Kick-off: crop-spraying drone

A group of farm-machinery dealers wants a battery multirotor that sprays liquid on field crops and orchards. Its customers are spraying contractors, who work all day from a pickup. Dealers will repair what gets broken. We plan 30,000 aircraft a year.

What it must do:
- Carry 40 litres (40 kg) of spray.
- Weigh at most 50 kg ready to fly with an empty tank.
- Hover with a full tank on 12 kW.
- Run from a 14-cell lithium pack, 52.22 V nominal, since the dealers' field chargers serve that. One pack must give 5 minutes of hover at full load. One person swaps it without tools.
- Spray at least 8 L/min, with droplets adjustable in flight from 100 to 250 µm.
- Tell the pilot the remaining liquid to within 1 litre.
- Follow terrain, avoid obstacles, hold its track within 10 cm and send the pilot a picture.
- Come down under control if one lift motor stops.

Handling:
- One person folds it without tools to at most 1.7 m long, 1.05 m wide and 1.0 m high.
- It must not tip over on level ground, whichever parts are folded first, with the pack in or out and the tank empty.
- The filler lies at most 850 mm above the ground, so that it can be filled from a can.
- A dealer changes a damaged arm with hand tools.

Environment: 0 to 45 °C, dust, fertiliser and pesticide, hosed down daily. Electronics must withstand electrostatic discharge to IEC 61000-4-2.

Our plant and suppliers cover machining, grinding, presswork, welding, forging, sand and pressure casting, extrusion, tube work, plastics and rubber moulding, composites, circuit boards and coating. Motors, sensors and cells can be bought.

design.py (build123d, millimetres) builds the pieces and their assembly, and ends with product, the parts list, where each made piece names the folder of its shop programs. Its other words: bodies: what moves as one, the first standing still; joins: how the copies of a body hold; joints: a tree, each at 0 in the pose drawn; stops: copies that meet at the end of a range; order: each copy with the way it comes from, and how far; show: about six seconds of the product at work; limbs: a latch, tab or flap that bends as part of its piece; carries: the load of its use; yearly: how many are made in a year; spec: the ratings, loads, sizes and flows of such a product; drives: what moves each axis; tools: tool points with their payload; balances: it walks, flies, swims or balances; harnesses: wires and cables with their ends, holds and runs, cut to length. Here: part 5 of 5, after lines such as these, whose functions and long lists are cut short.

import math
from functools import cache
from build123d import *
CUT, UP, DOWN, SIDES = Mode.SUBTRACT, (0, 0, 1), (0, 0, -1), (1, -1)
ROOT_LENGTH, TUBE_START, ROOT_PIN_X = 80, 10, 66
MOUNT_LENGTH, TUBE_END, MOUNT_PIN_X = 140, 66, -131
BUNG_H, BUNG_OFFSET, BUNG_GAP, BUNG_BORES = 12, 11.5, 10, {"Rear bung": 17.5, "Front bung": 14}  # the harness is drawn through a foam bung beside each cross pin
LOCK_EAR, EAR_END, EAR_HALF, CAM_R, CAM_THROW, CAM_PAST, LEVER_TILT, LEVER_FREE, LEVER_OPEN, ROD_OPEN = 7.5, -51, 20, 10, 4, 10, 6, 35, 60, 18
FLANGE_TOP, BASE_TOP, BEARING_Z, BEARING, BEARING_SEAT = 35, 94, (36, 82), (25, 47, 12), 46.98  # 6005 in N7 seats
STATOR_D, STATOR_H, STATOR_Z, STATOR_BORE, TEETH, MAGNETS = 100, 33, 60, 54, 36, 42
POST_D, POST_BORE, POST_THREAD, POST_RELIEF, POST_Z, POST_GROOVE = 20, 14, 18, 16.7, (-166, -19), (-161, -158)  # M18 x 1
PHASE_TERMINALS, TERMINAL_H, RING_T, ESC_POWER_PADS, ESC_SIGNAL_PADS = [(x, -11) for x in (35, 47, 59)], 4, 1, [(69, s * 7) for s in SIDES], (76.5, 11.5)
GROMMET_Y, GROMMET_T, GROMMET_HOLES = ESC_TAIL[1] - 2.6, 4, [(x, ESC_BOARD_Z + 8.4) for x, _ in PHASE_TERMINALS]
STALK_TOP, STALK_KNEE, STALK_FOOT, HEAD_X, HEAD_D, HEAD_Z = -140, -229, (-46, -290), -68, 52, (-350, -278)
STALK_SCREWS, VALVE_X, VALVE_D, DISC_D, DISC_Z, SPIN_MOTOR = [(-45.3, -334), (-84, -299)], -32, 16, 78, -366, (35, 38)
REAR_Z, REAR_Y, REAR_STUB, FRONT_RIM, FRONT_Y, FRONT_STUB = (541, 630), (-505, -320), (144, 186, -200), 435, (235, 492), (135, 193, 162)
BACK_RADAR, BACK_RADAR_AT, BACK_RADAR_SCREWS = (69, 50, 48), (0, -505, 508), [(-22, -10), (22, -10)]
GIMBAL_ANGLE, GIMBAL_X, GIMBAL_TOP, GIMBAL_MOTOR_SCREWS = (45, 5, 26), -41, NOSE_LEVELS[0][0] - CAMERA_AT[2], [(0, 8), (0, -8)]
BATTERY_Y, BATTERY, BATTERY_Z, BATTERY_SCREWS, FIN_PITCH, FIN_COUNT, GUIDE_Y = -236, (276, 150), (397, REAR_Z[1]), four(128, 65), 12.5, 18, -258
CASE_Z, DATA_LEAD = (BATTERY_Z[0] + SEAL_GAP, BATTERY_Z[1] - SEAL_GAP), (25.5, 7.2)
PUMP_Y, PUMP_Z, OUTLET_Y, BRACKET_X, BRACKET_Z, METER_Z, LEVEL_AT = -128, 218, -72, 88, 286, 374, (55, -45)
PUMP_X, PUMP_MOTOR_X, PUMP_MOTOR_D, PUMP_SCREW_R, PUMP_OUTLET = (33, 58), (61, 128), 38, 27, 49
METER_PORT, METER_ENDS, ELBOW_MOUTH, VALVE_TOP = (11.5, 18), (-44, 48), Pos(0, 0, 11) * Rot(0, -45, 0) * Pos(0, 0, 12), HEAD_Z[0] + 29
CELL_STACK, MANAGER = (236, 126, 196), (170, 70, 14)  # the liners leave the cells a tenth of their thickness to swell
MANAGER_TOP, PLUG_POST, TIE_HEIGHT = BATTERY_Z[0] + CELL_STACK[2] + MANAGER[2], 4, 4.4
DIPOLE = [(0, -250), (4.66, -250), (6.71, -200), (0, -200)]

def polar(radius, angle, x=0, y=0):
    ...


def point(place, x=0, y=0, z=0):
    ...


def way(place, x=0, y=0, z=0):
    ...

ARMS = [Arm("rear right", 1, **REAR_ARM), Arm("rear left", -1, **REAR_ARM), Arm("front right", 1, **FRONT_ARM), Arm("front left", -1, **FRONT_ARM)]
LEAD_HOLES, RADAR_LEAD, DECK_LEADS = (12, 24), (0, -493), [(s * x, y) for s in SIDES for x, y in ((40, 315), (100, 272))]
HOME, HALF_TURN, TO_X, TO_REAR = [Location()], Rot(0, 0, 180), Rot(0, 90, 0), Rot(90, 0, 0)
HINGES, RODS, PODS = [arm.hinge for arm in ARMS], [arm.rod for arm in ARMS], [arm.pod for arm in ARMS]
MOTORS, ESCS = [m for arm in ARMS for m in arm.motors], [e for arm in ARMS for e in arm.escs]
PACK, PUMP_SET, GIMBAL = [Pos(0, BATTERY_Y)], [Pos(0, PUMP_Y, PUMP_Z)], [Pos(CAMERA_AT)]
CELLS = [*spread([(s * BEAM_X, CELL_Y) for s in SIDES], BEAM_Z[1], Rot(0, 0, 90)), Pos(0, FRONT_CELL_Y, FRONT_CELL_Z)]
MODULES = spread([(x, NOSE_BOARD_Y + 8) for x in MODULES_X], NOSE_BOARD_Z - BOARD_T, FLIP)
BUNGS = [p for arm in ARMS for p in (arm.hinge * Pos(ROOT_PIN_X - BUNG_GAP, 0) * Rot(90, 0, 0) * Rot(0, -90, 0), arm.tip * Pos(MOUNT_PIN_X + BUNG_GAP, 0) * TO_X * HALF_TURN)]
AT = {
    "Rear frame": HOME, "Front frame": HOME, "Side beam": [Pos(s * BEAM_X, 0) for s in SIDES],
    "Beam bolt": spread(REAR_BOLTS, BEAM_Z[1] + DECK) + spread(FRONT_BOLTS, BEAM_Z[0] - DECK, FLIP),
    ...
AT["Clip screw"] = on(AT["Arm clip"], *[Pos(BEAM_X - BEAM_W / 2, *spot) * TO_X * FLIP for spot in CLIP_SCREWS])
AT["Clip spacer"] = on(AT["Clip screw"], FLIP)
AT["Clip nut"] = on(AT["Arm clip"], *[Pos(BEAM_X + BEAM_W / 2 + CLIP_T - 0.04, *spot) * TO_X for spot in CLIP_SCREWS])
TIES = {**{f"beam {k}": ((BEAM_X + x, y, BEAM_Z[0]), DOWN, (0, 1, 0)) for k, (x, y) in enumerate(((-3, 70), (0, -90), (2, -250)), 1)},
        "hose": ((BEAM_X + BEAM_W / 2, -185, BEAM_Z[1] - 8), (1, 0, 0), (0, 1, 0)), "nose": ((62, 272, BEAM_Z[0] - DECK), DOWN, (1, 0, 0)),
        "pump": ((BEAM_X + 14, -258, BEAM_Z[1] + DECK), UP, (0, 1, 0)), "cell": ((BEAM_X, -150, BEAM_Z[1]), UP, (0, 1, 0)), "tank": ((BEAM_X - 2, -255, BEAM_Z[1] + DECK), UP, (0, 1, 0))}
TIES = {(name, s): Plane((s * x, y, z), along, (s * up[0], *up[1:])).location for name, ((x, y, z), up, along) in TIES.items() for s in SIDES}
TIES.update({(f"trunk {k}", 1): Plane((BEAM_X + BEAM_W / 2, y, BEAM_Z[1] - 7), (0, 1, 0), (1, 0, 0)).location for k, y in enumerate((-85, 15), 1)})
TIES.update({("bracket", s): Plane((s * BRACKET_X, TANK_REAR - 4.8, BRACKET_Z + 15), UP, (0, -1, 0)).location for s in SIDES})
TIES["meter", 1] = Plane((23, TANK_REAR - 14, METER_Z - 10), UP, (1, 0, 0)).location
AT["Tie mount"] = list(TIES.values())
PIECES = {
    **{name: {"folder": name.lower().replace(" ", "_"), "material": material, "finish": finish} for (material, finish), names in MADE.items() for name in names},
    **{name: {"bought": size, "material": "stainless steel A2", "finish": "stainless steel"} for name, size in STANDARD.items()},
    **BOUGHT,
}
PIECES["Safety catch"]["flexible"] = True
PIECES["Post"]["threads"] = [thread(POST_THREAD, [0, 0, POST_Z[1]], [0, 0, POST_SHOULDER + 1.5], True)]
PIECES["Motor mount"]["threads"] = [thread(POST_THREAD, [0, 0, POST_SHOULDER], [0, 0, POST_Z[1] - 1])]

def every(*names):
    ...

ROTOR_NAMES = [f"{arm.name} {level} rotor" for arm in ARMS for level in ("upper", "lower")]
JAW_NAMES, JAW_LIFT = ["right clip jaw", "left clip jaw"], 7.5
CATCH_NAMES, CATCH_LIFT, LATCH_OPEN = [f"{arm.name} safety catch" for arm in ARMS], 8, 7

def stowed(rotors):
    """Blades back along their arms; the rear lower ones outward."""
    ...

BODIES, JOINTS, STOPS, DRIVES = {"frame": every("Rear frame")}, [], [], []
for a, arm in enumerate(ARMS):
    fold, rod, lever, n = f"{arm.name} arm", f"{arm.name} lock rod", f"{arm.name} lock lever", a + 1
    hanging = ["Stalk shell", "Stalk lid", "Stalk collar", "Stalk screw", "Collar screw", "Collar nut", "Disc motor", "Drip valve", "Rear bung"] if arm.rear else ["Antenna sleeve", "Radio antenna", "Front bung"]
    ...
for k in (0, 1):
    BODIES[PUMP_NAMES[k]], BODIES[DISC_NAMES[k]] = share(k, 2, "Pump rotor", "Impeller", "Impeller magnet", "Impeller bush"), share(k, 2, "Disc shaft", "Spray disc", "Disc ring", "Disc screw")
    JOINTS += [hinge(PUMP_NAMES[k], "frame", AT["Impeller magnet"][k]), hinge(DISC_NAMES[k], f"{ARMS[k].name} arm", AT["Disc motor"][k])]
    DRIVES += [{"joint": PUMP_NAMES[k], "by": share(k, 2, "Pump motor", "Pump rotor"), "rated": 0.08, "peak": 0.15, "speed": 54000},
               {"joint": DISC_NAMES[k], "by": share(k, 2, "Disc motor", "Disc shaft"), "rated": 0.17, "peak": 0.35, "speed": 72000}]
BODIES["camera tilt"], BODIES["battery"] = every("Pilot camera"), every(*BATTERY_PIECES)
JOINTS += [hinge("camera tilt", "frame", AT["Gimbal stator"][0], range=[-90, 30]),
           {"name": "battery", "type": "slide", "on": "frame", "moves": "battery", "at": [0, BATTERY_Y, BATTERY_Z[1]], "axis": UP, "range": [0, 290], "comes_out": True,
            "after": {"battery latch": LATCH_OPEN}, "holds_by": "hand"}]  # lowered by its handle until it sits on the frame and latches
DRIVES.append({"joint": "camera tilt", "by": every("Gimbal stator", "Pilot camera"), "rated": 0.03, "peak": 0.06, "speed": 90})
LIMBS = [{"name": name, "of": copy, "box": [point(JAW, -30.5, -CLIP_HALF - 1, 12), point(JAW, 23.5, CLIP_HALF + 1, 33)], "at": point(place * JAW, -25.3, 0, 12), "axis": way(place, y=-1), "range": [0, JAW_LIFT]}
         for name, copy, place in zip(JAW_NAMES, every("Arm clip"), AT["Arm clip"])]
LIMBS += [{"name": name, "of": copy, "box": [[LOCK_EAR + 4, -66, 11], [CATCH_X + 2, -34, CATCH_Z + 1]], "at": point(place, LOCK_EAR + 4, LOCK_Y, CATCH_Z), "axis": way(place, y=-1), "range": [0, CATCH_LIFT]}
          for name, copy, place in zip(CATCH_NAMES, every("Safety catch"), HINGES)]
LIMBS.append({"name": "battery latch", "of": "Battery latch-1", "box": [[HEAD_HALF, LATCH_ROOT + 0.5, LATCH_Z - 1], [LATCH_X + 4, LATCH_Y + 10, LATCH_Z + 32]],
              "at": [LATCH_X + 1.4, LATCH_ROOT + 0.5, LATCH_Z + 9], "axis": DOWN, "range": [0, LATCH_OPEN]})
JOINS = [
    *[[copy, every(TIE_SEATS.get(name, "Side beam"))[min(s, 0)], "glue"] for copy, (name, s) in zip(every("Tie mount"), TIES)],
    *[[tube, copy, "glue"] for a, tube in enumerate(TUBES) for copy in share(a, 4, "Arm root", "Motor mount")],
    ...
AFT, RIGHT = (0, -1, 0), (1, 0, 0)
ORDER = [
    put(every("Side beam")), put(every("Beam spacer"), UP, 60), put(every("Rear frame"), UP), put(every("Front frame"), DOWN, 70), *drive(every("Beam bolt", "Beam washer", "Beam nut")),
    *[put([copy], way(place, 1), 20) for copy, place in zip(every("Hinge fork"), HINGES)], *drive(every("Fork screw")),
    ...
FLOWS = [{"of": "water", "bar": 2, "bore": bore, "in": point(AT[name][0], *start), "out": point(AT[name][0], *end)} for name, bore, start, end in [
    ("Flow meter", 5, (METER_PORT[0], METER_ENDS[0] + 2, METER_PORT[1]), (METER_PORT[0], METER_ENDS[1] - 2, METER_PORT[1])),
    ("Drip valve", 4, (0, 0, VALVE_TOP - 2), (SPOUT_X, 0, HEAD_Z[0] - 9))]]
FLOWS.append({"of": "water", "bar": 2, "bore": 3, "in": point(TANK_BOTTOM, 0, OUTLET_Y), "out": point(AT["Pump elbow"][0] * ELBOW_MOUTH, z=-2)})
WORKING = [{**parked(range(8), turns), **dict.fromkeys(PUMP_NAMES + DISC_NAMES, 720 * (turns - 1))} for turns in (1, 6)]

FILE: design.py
SHOW = [
    {"move": {**WORKING[0], "camera tilt": -70}, "seconds": 1},
    {"move": WORKING[1], "seconds": 3, "steady": True},
    {"move": {**stowed(range(8)), "camera tilt": 0, **dict.fromkeys(CATCH_NAMES, CATCH_LIFT)}, "seconds": 0.6},
    {"move": {f"{arm.name} lock lever": LEVER_FREE for arm in ARMS}, "seconds": 0.3},
    {"move": {**{f"{arm.name} lock rod": ROD_OPEN for arm in ARMS}, **dict.fromkeys(JAW_NAMES, JAW_LIFT)}, "seconds": 0.3},
    {"move": {f"{arm.name} arm": arm.fold for arm in ARMS[2:]}, "seconds": 0.8},
    {"move": {**{f"{arm.name} arm": arm.fold for arm in ARMS[:2]}, **dict.fromkeys(JAW_NAMES, 0)}, "seconds": 0.8},
]


# ---------------------------------------------------------------- wiring and hoses except on the tank
# Rails
#   52 V, 345 A at most: cells, links, protection module (the battery's switch opens it and so stops every drive), bars, plug, power board.
#   52 V, fused on the power board: 60 A to each lift controller, 4 A to each pump, 7 A to each atomizer, 2 A to the nose, 1 A to its own converter.
#   1 A converters on the nose board, one each: 12 V for the flight controller, for radio and spray module, for the stereo camera, for the small sensors; 24 V for the radar.
#   12 V, 1 A on the power board for the rear sensors, and on each controller. Leads that share a rail have a PTC fuse each.
# Drivers and cables
#   Lift motors: one controller board each, by the phase leads; XT90 and a screened signal cable in the arm's harness. No encoders or brakes.
#   Atomizers and pumps have their drivers inside: 52 V and CAN by the rear arms' harnesses and the tank leads.
#   Radars, cameras and gimbal, load cells, flow meter, position antennas: 12 V (24 V for the main radar) and CAN by their own leads. Arm sensors and float: inputs of the nearest board.
# Signals
#   Each lift controller has its own throttle line from the flight controller. A CAN bus for the eight alone backs it up and reports current and heat.
#   Battery, spray system and sensors share a second bus. Both run at 500 kbit/s, with under 9 m of stubs each and none over 1.4 m.
#   On each board the transceiver's bus has a 60 V TVS array at the plugs and leads by which it leaves.
#   Pictures go by 100BASE-T1 pairs: pilot camera to radio, stereo camera to flight controller.

BUS, MOTOR_BUS, THROTTLES = ["CANH", "CANL", "GND"], ["MOTOR_CANH", "MOTOR_CANL"], [f"PWM{n}" for n in range(1, 9)]
TRUNK, VIDEO = ["NOSE", *BUS, *MOTOR_BUS, *THROTTLES[:4]], {camera: [f"{camera}_ETH_P", f"{camera}_ETH_N"] for camera in ("PILOT", "STEREO")}
COLOURS = ["red", "yellow", "green", "black", "white", "blue", "brown", "orange", "violet", "grey"]
FORE = (0, 1, 0)


def socket(board, ref, **more):
    return {"board": board if board[-1].isdigit() else f"{board} board-1", "ref": f"J{ref}", "keyed": "by length and label", **more}


def outlet(copy, by, place, at, out, **more):
    return {"on": copy, "by": by, "at": point(place, *at), "out": way(place, *out), **more}


def tie(name, side, d, **more):
    """A tie on a mount, round a bundle d across."""
    place = TIES[name, side]
    return {name: {"tie": f"Tie mount-{list(TIES).index((name, side)) + 1}", "at": point(place, z=TIE_HEIGHT + d / 2), "along": way(place, 1), **more}}


def cable(start, end, nets, mm2=0.14, d=3.4, amps=0.2, kind="twisted flexible", first=1):
    """The first core and GND carry the supply; first is its pin at the start."""
    cores = [[net, str(first + k), str(k + 1), "black" if "GND" in net else COLOURS[k], amps if k == 0 or net == "GND" else 0.05] for k, net in enumerate(nets)]
    return {"kind": f"{len(nets)}x{mm2} {kind} cable", "d": d, "from": start, "to": end, "cores": cores}


def fed(name):
    """The cores of a sensor on the bus."""
    return [f"{name}_12V", *BUS, *VIDEO.get(name, ())]


def lead(name, after, device, via, plug, nets, holds=None, **size):
    return {"name": name, "after": after, "ends": {"unit": device, "plug": plug}, "holds": holds or {}, "runs": [["unit", *via, "plug"]], "cables": [cable("unit", "plug", nets, **size)]}


def hose(start, end):
    return {"kind": "PU hose 8x6 clear", "d": 8, "from": start, "to": end}


def sided(side, *points):
    return [(side * x, y, z) for x, y, z in points]


def meter_port(side, level):
    return outlet("Flow meter-1", "fitting", AT["Flow meter"][0], (side * METER_PORT[0], METER_ENDS[level > 0], METER_PORT[1]), (0, level, 0))


def phase_leads(k):
    ends, runs = {}, []
    for n, (p, (x, z)) in enumerate(zip("ABC", GROMMET_HOLES)):
        ends[f"coil {p}"] = outlet(f"Stator-{k + 1}", "lead", MOTORS[k], (*polar(z + 1, 258 + 12 * n), STATOR_Z - 4), DOWN)
        ends[p] = outlet(f"Phase terminal-{3 * k + n + 1}", "ring M4", AT["Phase terminal"][3 * k + n], (0, 0, TERMINAL_H), FORE, row=way(ESCS[k], z=1), fitted_in_place=True)
        runs.append([f"coil {p}", 55 if k % 2 else 59 + n, point(MOTORS[k], *polar(z + 4, 258 + 12 * n), FLANGE_TOP), p])
    return {"name": f"{ROTOR_NAMES[k].capitalize()} phases", "after": f"@motor {k + 1}", "ends": ends, "runs": runs,
            "wires": [[f"PHASE_{p}", f"coil {p}.1", f"{p}.1", "AWG10 black silicone", 32] for p in "ABC"]}


def arm_harness(a):
    arm, s, n = ARMS[a], ARMS[a].side, 10 + 10 * (a % 2)
    hinge_way, pod_way = [lambda *points, place=place: [point(place, *p) for p in points] for place in (arm.hinge, arm.pod)]
    along, side, hung = way(arm.hinge, 1), "RL"[a % 2], f"@arm {a + 1}"
    threaded = {"after": hung, "fitted_in_place": True}
    ends = {"bus": socket("Power", n + 6, **threaded) if arm.rear else socket("Nose", n, **threaded)}
    holds = {name: {"by": every(*BUNG_BORES)[k], "at": point(BUNGS[k], BUNG_OFFSET), "along": along} for k, name in enumerate(("root", "tip"), 2 * a)}
    holds["pod"] = {"at": point(arm.tip, -30), "along": along}
    runs, wires, cables = [{"via": ["root", arm.length + MOUNT_PIN_X - ROOT_PIN_X + 2 * BUNG_GAP + 8, "tip"], "cover": "ties"}, ["tip", 94, "pod"]], [], []
    for low, level in enumerate(("upper", "lower")):
        board, inward = f"Controller board-{2 * a + low + 1}", way(arm.escs[low], z=-1)
        ends.update({f"{level} power": socket(board, 1, out=inward), f"{level} bus": socket(board, 2, by="solder", out=inward), f"{level} plug": socket("Power", n + 2 * arm.rear + low, **threaded)})
        runs += [["pod", 120, f"{level} power"], ["pod", 130, f"{level} bus"], ["frame", (56 + 16 * low) if arm.rear else (31 + 21 * low), f"{level} plug"]]
        wires += [[net, f"{level} plug.{3 - pin}", f"{level} power.{pin}", f"AWG10 {colour} silicone", 29] for pin, net, colour in ((1, f"FEED_{side}{2 * arm.rear + low + 1}>VBAT", "red"), (2, "GND", "black"))]
        cables.append(cable("bus", f"{level} bus", [f"{THROTTLES[2 * a + low]}>PWM", *MOTOR_BUS, "GND>SIGNAL_GND"], 0.08, 2.8, 0.05, "twisted screened robot", 4 * low + 1))
    if arm.rear:
        ends.update({"disc plug": socket("Power", n + 5, **threaded), "meter": {**meter_port(s, 1), "after": "@tank"},
                     "valve": outlet(f"Drip valve-{a + 1}", "fitting", arm.pod, (VALVE_X, 0, VALVE_TOP), UP),
                     "disc": outlet(f"Disc motor-{a + 1}", "Micro-Fit 2x2", AT["Disc motor"][a], (0, 0, SPIN_MOTOR[1]), UP, row=way(arm.pod, y=1))})
        holds.update({"frame": {"at": (s * 142, -385, 570), "along": (-0.6 * s, -0.8, 0)}, "knee": {"at": point(arm.pod, z=STALK_KNEE + 25), "along": way(arm.pod, z=-1)},
                      **tie("hose", s, 8, after=hung)})
        runs += [{"via": ["root", 228, *hinge_way((0, -3, 0), (-55, 3, 0)), *sided(s, (146, -345, 582)), "frame"], "cover": "braid"},
                 ["frame", 130, *sided(s, (95, -445, 585)), "bus"], ["frame", 149, *sided(s, (80, -440, 600)), "disc plug"],
                 ["root", 338, *hinge_way((0, 4, 0), (-26, 45, 0)), *sided(s, (236, -285, 612)), "hose"], ["hose", 335, *sided(s, (165, -128, 590), (60, -128, 540)), "meter"],
                 ["pod", 276, *pod_way((-20, 0, 8), (0, 0, -30), (0, 0, POST_Z[0])), "knee"],
                 ["knee", 130, *pod_way((-28, 0, STALK_KNEE - 52)), "valve"], ["knee", 135, *pod_way((-25, 0, STALK_KNEE - 27), (-55, 0, STALK_KNEE - 59)), "disc"]]
        cables += [hose("meter", "valve"), cable("disc plug", "disc", [f"DISC_{side}", *BUS], 0.5, 4.4, 5)]
    else:
        ends.update({"aerial": outlet(f"Radio antenna-{a - 1}", "lead", arm.pod, (0, 0, DIPOLE[-1][1]), UP),
                     "radio": outlet("Radio module-1", "U.FL", MODULES[0], (12 * s, 29, 13), UP, exit=AFT, keyed="by length", after=hung)})
        holds.update({"frame": {"at": (s * 122, -348, REAR_Z[0] + 10), "along": (-0.3 * s, -0.45, 0.84)}, **tie("nose", s, 5.2, after=hung)})
        for k in (1, 2, 3):
            holds.update(tie(f"beam {k}", s, 13.4, after=hung))
        runs += [{"via": ["root", 342, *hinge_way((0, 4, 0), (-26, 45, 0), (-32, 72, 0)), *sided(s, (210, 200, 450), (185, 135, 480)), "beam 1", 161, "beam 2", 161, "beam 3", 140,
                          *sided(s, (152, -305, 500), (134, -328, 516)), "frame"], "cover": "braid"},
                 ["root", 252, *hinge_way((0, -8, 0), (-55, 3, 0)), *sided(s, (110, 280, 468)), "nose"], ["nose", 110, *sided(s, (40, 300, 480)), "bus"], ["nose", 165 + 5 * s, *sided(s, (25, 300, 480)), "radio"],
                 {"via": ["pod", 263, *pod_way((-20, 0, 3), (0, 0, -18), (0, 0, POST_Z[0])), "aerial"], "cover": "sleeve", "dressed": True}]
        cables.append({"kind": "coax", "d": 1.4, "from": "radio", "to": "aerial"})
    return {"name": f"{arm.name.capitalize()} arm", "after": f"Tube screw-{4 * a + 4}", "ends": ends, "holds": holds, "runs": runs, "wires": wires, "cables": cables}


def side_leads(k):
    s, side, word, n = SIDES[k], "RL"[k], ("Right", "Left")[k], 10 + 10 * k
    sensors = [outlet(f"Arm sensor-{a + 1}", "lead", AT["Arm sensor"][a], (-8, 0, 3), (-1, 0, 0)) for a in (k, k + 2)]
    through = [[point(HINGES[a], *p) for p in ((-34, -12, 0), (-50, -6, 0))] for a in (k, k + 2)]
    return [
        {"name": f"{word} pump hose", "after": f"@pump {k + 1}", "runs": [["pump", 72, "meter"]], "cables": [hose("pump", "meter")],
         "ends": {"pump": outlet(f"Pump elbow-{k + 1}", "fitting", AT["Pump elbow"][k] * ELBOW_MOUTH, (0, 0, 0), UP), "meter": meter_port(s, -1)}},
        lead(f"{word} pump", "@tank", outlet(f"Pump motor-{k + 1}", "lead", HOME[0], (s * 112, PUMP_Y, PUMP_Z + PUMP_MOTOR_D / 2), UP),
             [72, "bracket", 440, *sided(s, (90, -122, 440), (125, -135, 580), (170, -200, 594)), "pump", 255, *sided(s, (160, -325, 610), (70, -362, 610))],
             socket("Power", n + 4), [f"PUMP_{side}", *BUS], {**tie("bracket", s, 5), **tie("pump", s, 5)}, mm2=0.34, d=5, amps=1.5),
        lead(f"{word} load cell", "@power board", outlet(f"Load cell-{k + 1}", "lead", CELLS[k], (-34, 0, 6), (-1, 0, 0)),
             [47, "cell", 310, *sided(s, (164, -200, 586), (165, -300, 590), (145, -336, 590), (70, -339, 590))], socket("Power", n + 9), fed(f"CELL_{side}"), tie("cell", s, 3.4)),
        lead(f"{word} position antenna", "@power board", outlet(f"Position antenna-{k + 1}", "lead", AT["Position antenna"][k], (-7.5 * s, 6, 0), DOWN),
             [150, *sided(s, (120, -405, 612), (55, -427, 600))], socket("Power", n + 8), fed(f"GNSS_{side}")),
        lead(f"Rear {word.lower()} arm sensor", "@power board", sensors[0], [235, *through[0], *sided(s, (130, -362, 612), (55, -405, 598))], socket("Power", n + 7), [f"ARM_{side}_12V", f"ARM_{side}", "GND"], d=2.4),
        lead(f"Front {word.lower()} arm sensor", "@nose board", sensors[1], [185, *through[1], *sided(s, (70, 320, 475))], socket("Nose", n + 1), [f"ARM_{side}_12V", f"ARM_{side}", "GND"], d=2.4),
    ]


INTO_STUB, TO_BOARD = [(112, -140, 575), (159, -200, 595)], [(157, -326, 600), (70, -365, 598)]
HARNESSES = [
    *map(phase_leads, range(8)), *map(arm_harness, range(4)), *side_leads(0), *side_leads(1),
    lead("Trunk", "@nose board", socket("Power", 2), [460, (60, -365, 618), (165, -320, 618), (169, -200, 588), "trunk 1", 101, "trunk 2", 450, (170, 100, 578), (145, 180, 576), (120, 255, 550),
                                                      (100, 272, 513), (80, 320, 455)], socket("Nose", 1), TRUNK, {**tie("trunk 1", 1, 5.6), **tie("trunk 2", 1, 5.6)}, mm2=0.25, d=5.6, amps=1),
    lead("Flow meter", "@tank", outlet("Flow meter-1", "lead", AT["Flow meter"][0], (-23, 27, 14), (-1, 0, 0)),
         [360, (-70, -122, 450), *sided(-1, *INTO_STUB), "tank", 225, *sided(-1, *TO_BOARD)], socket("Power", 4), fed("METER"), tie("tank", -1, 3.4)),
    lead("Level sensor", "@tank", outlet("Level sensor-1", "lead", AT["Level sensor"][0], (0, -11, -5), AFT),
         [168, (55, -108, 252), (36, -118, 300), "meter", 405, (36, -120, 440), *INTO_STUB, "tank", 225, *TO_BOARD], socket("Power", 5), ["LEVEL", "GND"],
         {**tie("meter", 1, 2.4), **tie("tank", 1, 2.4)}, d=2.4),
    lead("Back radar", "@tail pan", outlet("Back radar-1", "lead", HOME[0], (*RADAR_LEAD, BACK_RADAR_AT[2]), UP), [140, (*RADAR_LEAD, 545), (0, -497, 575), (0, -487, 592)], socket("Power", 3), fed("RADAR"), amps=0.35),
    lead("Front load cell", "@nose board", outlet("Load cell-3", "lead", CELLS[2], (-34, 0, 6), (-1, 0, 0)), [260, (-90, 268, 555), (-100, 272, 513), (-50, 310, 478)], socket("Nose", 4), fed("CELL")),
    lead("Radar", "Radar-1", outlet("Radar-1", "lead", AT["Radar"][0], (0, -40, 20), AFT), [170, (40, 315, 513), (32, 325, 465)], socket("Nose", 2), ["RADAR_24V", *BUS], mm2=0.25, d=4, amps=0.65),
    lead("Stereo camera", "Stereo camera-1", outlet("Stereo camera-1", "lead", AT["Stereo camera"][0], (-42, 8, 16), AFT),
         [270, (-55, 400, 527), (-40, 315, 513), (-30, 328, 472)], socket("Nose", 3), fed("STEREO"), d=4, amps=0.9),
    lead("Pilot camera", "@nose board", outlet("Gimbal stator-1", "JST GH 6", GIMBAL[0], (GIMBAL_X + 11, -12, 0), AFT, row=RIGHT, after="@nose pan"),
         [135, (-50, 462, 400), (-60, 465, 422)], socket("Nose", 5), fed("PILOT"), mm2=0.08, amps=0.35),
    {"name": "Battery switch", "after": "Battery manager-1", "runs": [["switch", 145, (40, BATTERY_Y - 20, 622), (60, BATTERY_Y + 10, 630), "module"]],
     "ends": {"switch": outlet("Battery switch-1", "lead", AT["Battery switch"][0], (0, 9.5, -11), FORE), "module": outlet("Battery manager-1", "JST GH 4", AT["Battery manager"][0], (30, 20, MANAGER[2]), UP, row=RIGHT)},
     "wires": [[net, f"switch.{pin}", f"module.{pin}", f"AWG28 {colour}", 0.02] for pin, (net, colour) in enumerate([("KEY", "white"), ("KEY RETURN", "grey"), ("LAMP", "red"), ("LAMP RETURN", "black")], 1)]},
    {"name": "Battery data", "after": "Battery plug-1", "runs": [{"via": ["plug", 105, (28, BATTERY_Y - 80, 640), (42, BATTERY_Y - 40, 636), "module"], "cover": "twisted"}],
     "ends": {"plug": outlet("Battery plug-1", "lead", AT["Battery plug"][0], (*DATA_LEAD, 0), UP), "module": outlet("Battery manager-1", "JST GH 2", AT["Battery manager"][0], (45, -22, MANAGER[2]), UP, row=RIGHT, fitted_in_place=True)},
     "wires": [[net, f"plug.{pin}", f"module.{pin}", f"AWG28 {COLOURS[pin]} PTFE", 0.05] for pin, net in enumerate(BUS[:2], 1)]},
    {"name": "Cell taps", "after": "Battery manager-1", "runs": [["cells", 60, "module"]],
     "ends": {"cells": outlet("Cell stack-1", "lead", AT["Cell stack"][0], (-30, 58, CELL_STACK[2]), UP, row=RIGHT), "module": outlet("Battery manager-1", "JST GH 15", AT["Battery manager"][0], (-30, 18, MANAGER[2]), UP, row=RIGHT)},
     "wires": [[f"TAP {pin - 1}", f"cells.{pin}", f"module.{pin}", "AWG28 white silicone", 0.2] for pin in range(1, 16)]},
]

product = {
    "name": "Crop-spraying drone", "yearly": 30000, "balances": True,
    "pieces": PIECES, "bodies": BODIES, "joins": JOINS, "joints": JOINTS, "stops": STOPS, "limbs": LIMBS, "drives": DRIVES, "order": ORDER, "show": SHOW, "harnesses": HARNESSES,
    "tools": [{"on": "Tank-1", "at": [0, 50, 500], "payload_kg": 40}],
    "carries": [{"on": ["Tank-1"], "newtons": 400}],
    "spec": {"grams": 50000, "size": [None, None, 780], "volts": 52.22, "watts": 12000, "flows": FLOWS},
}
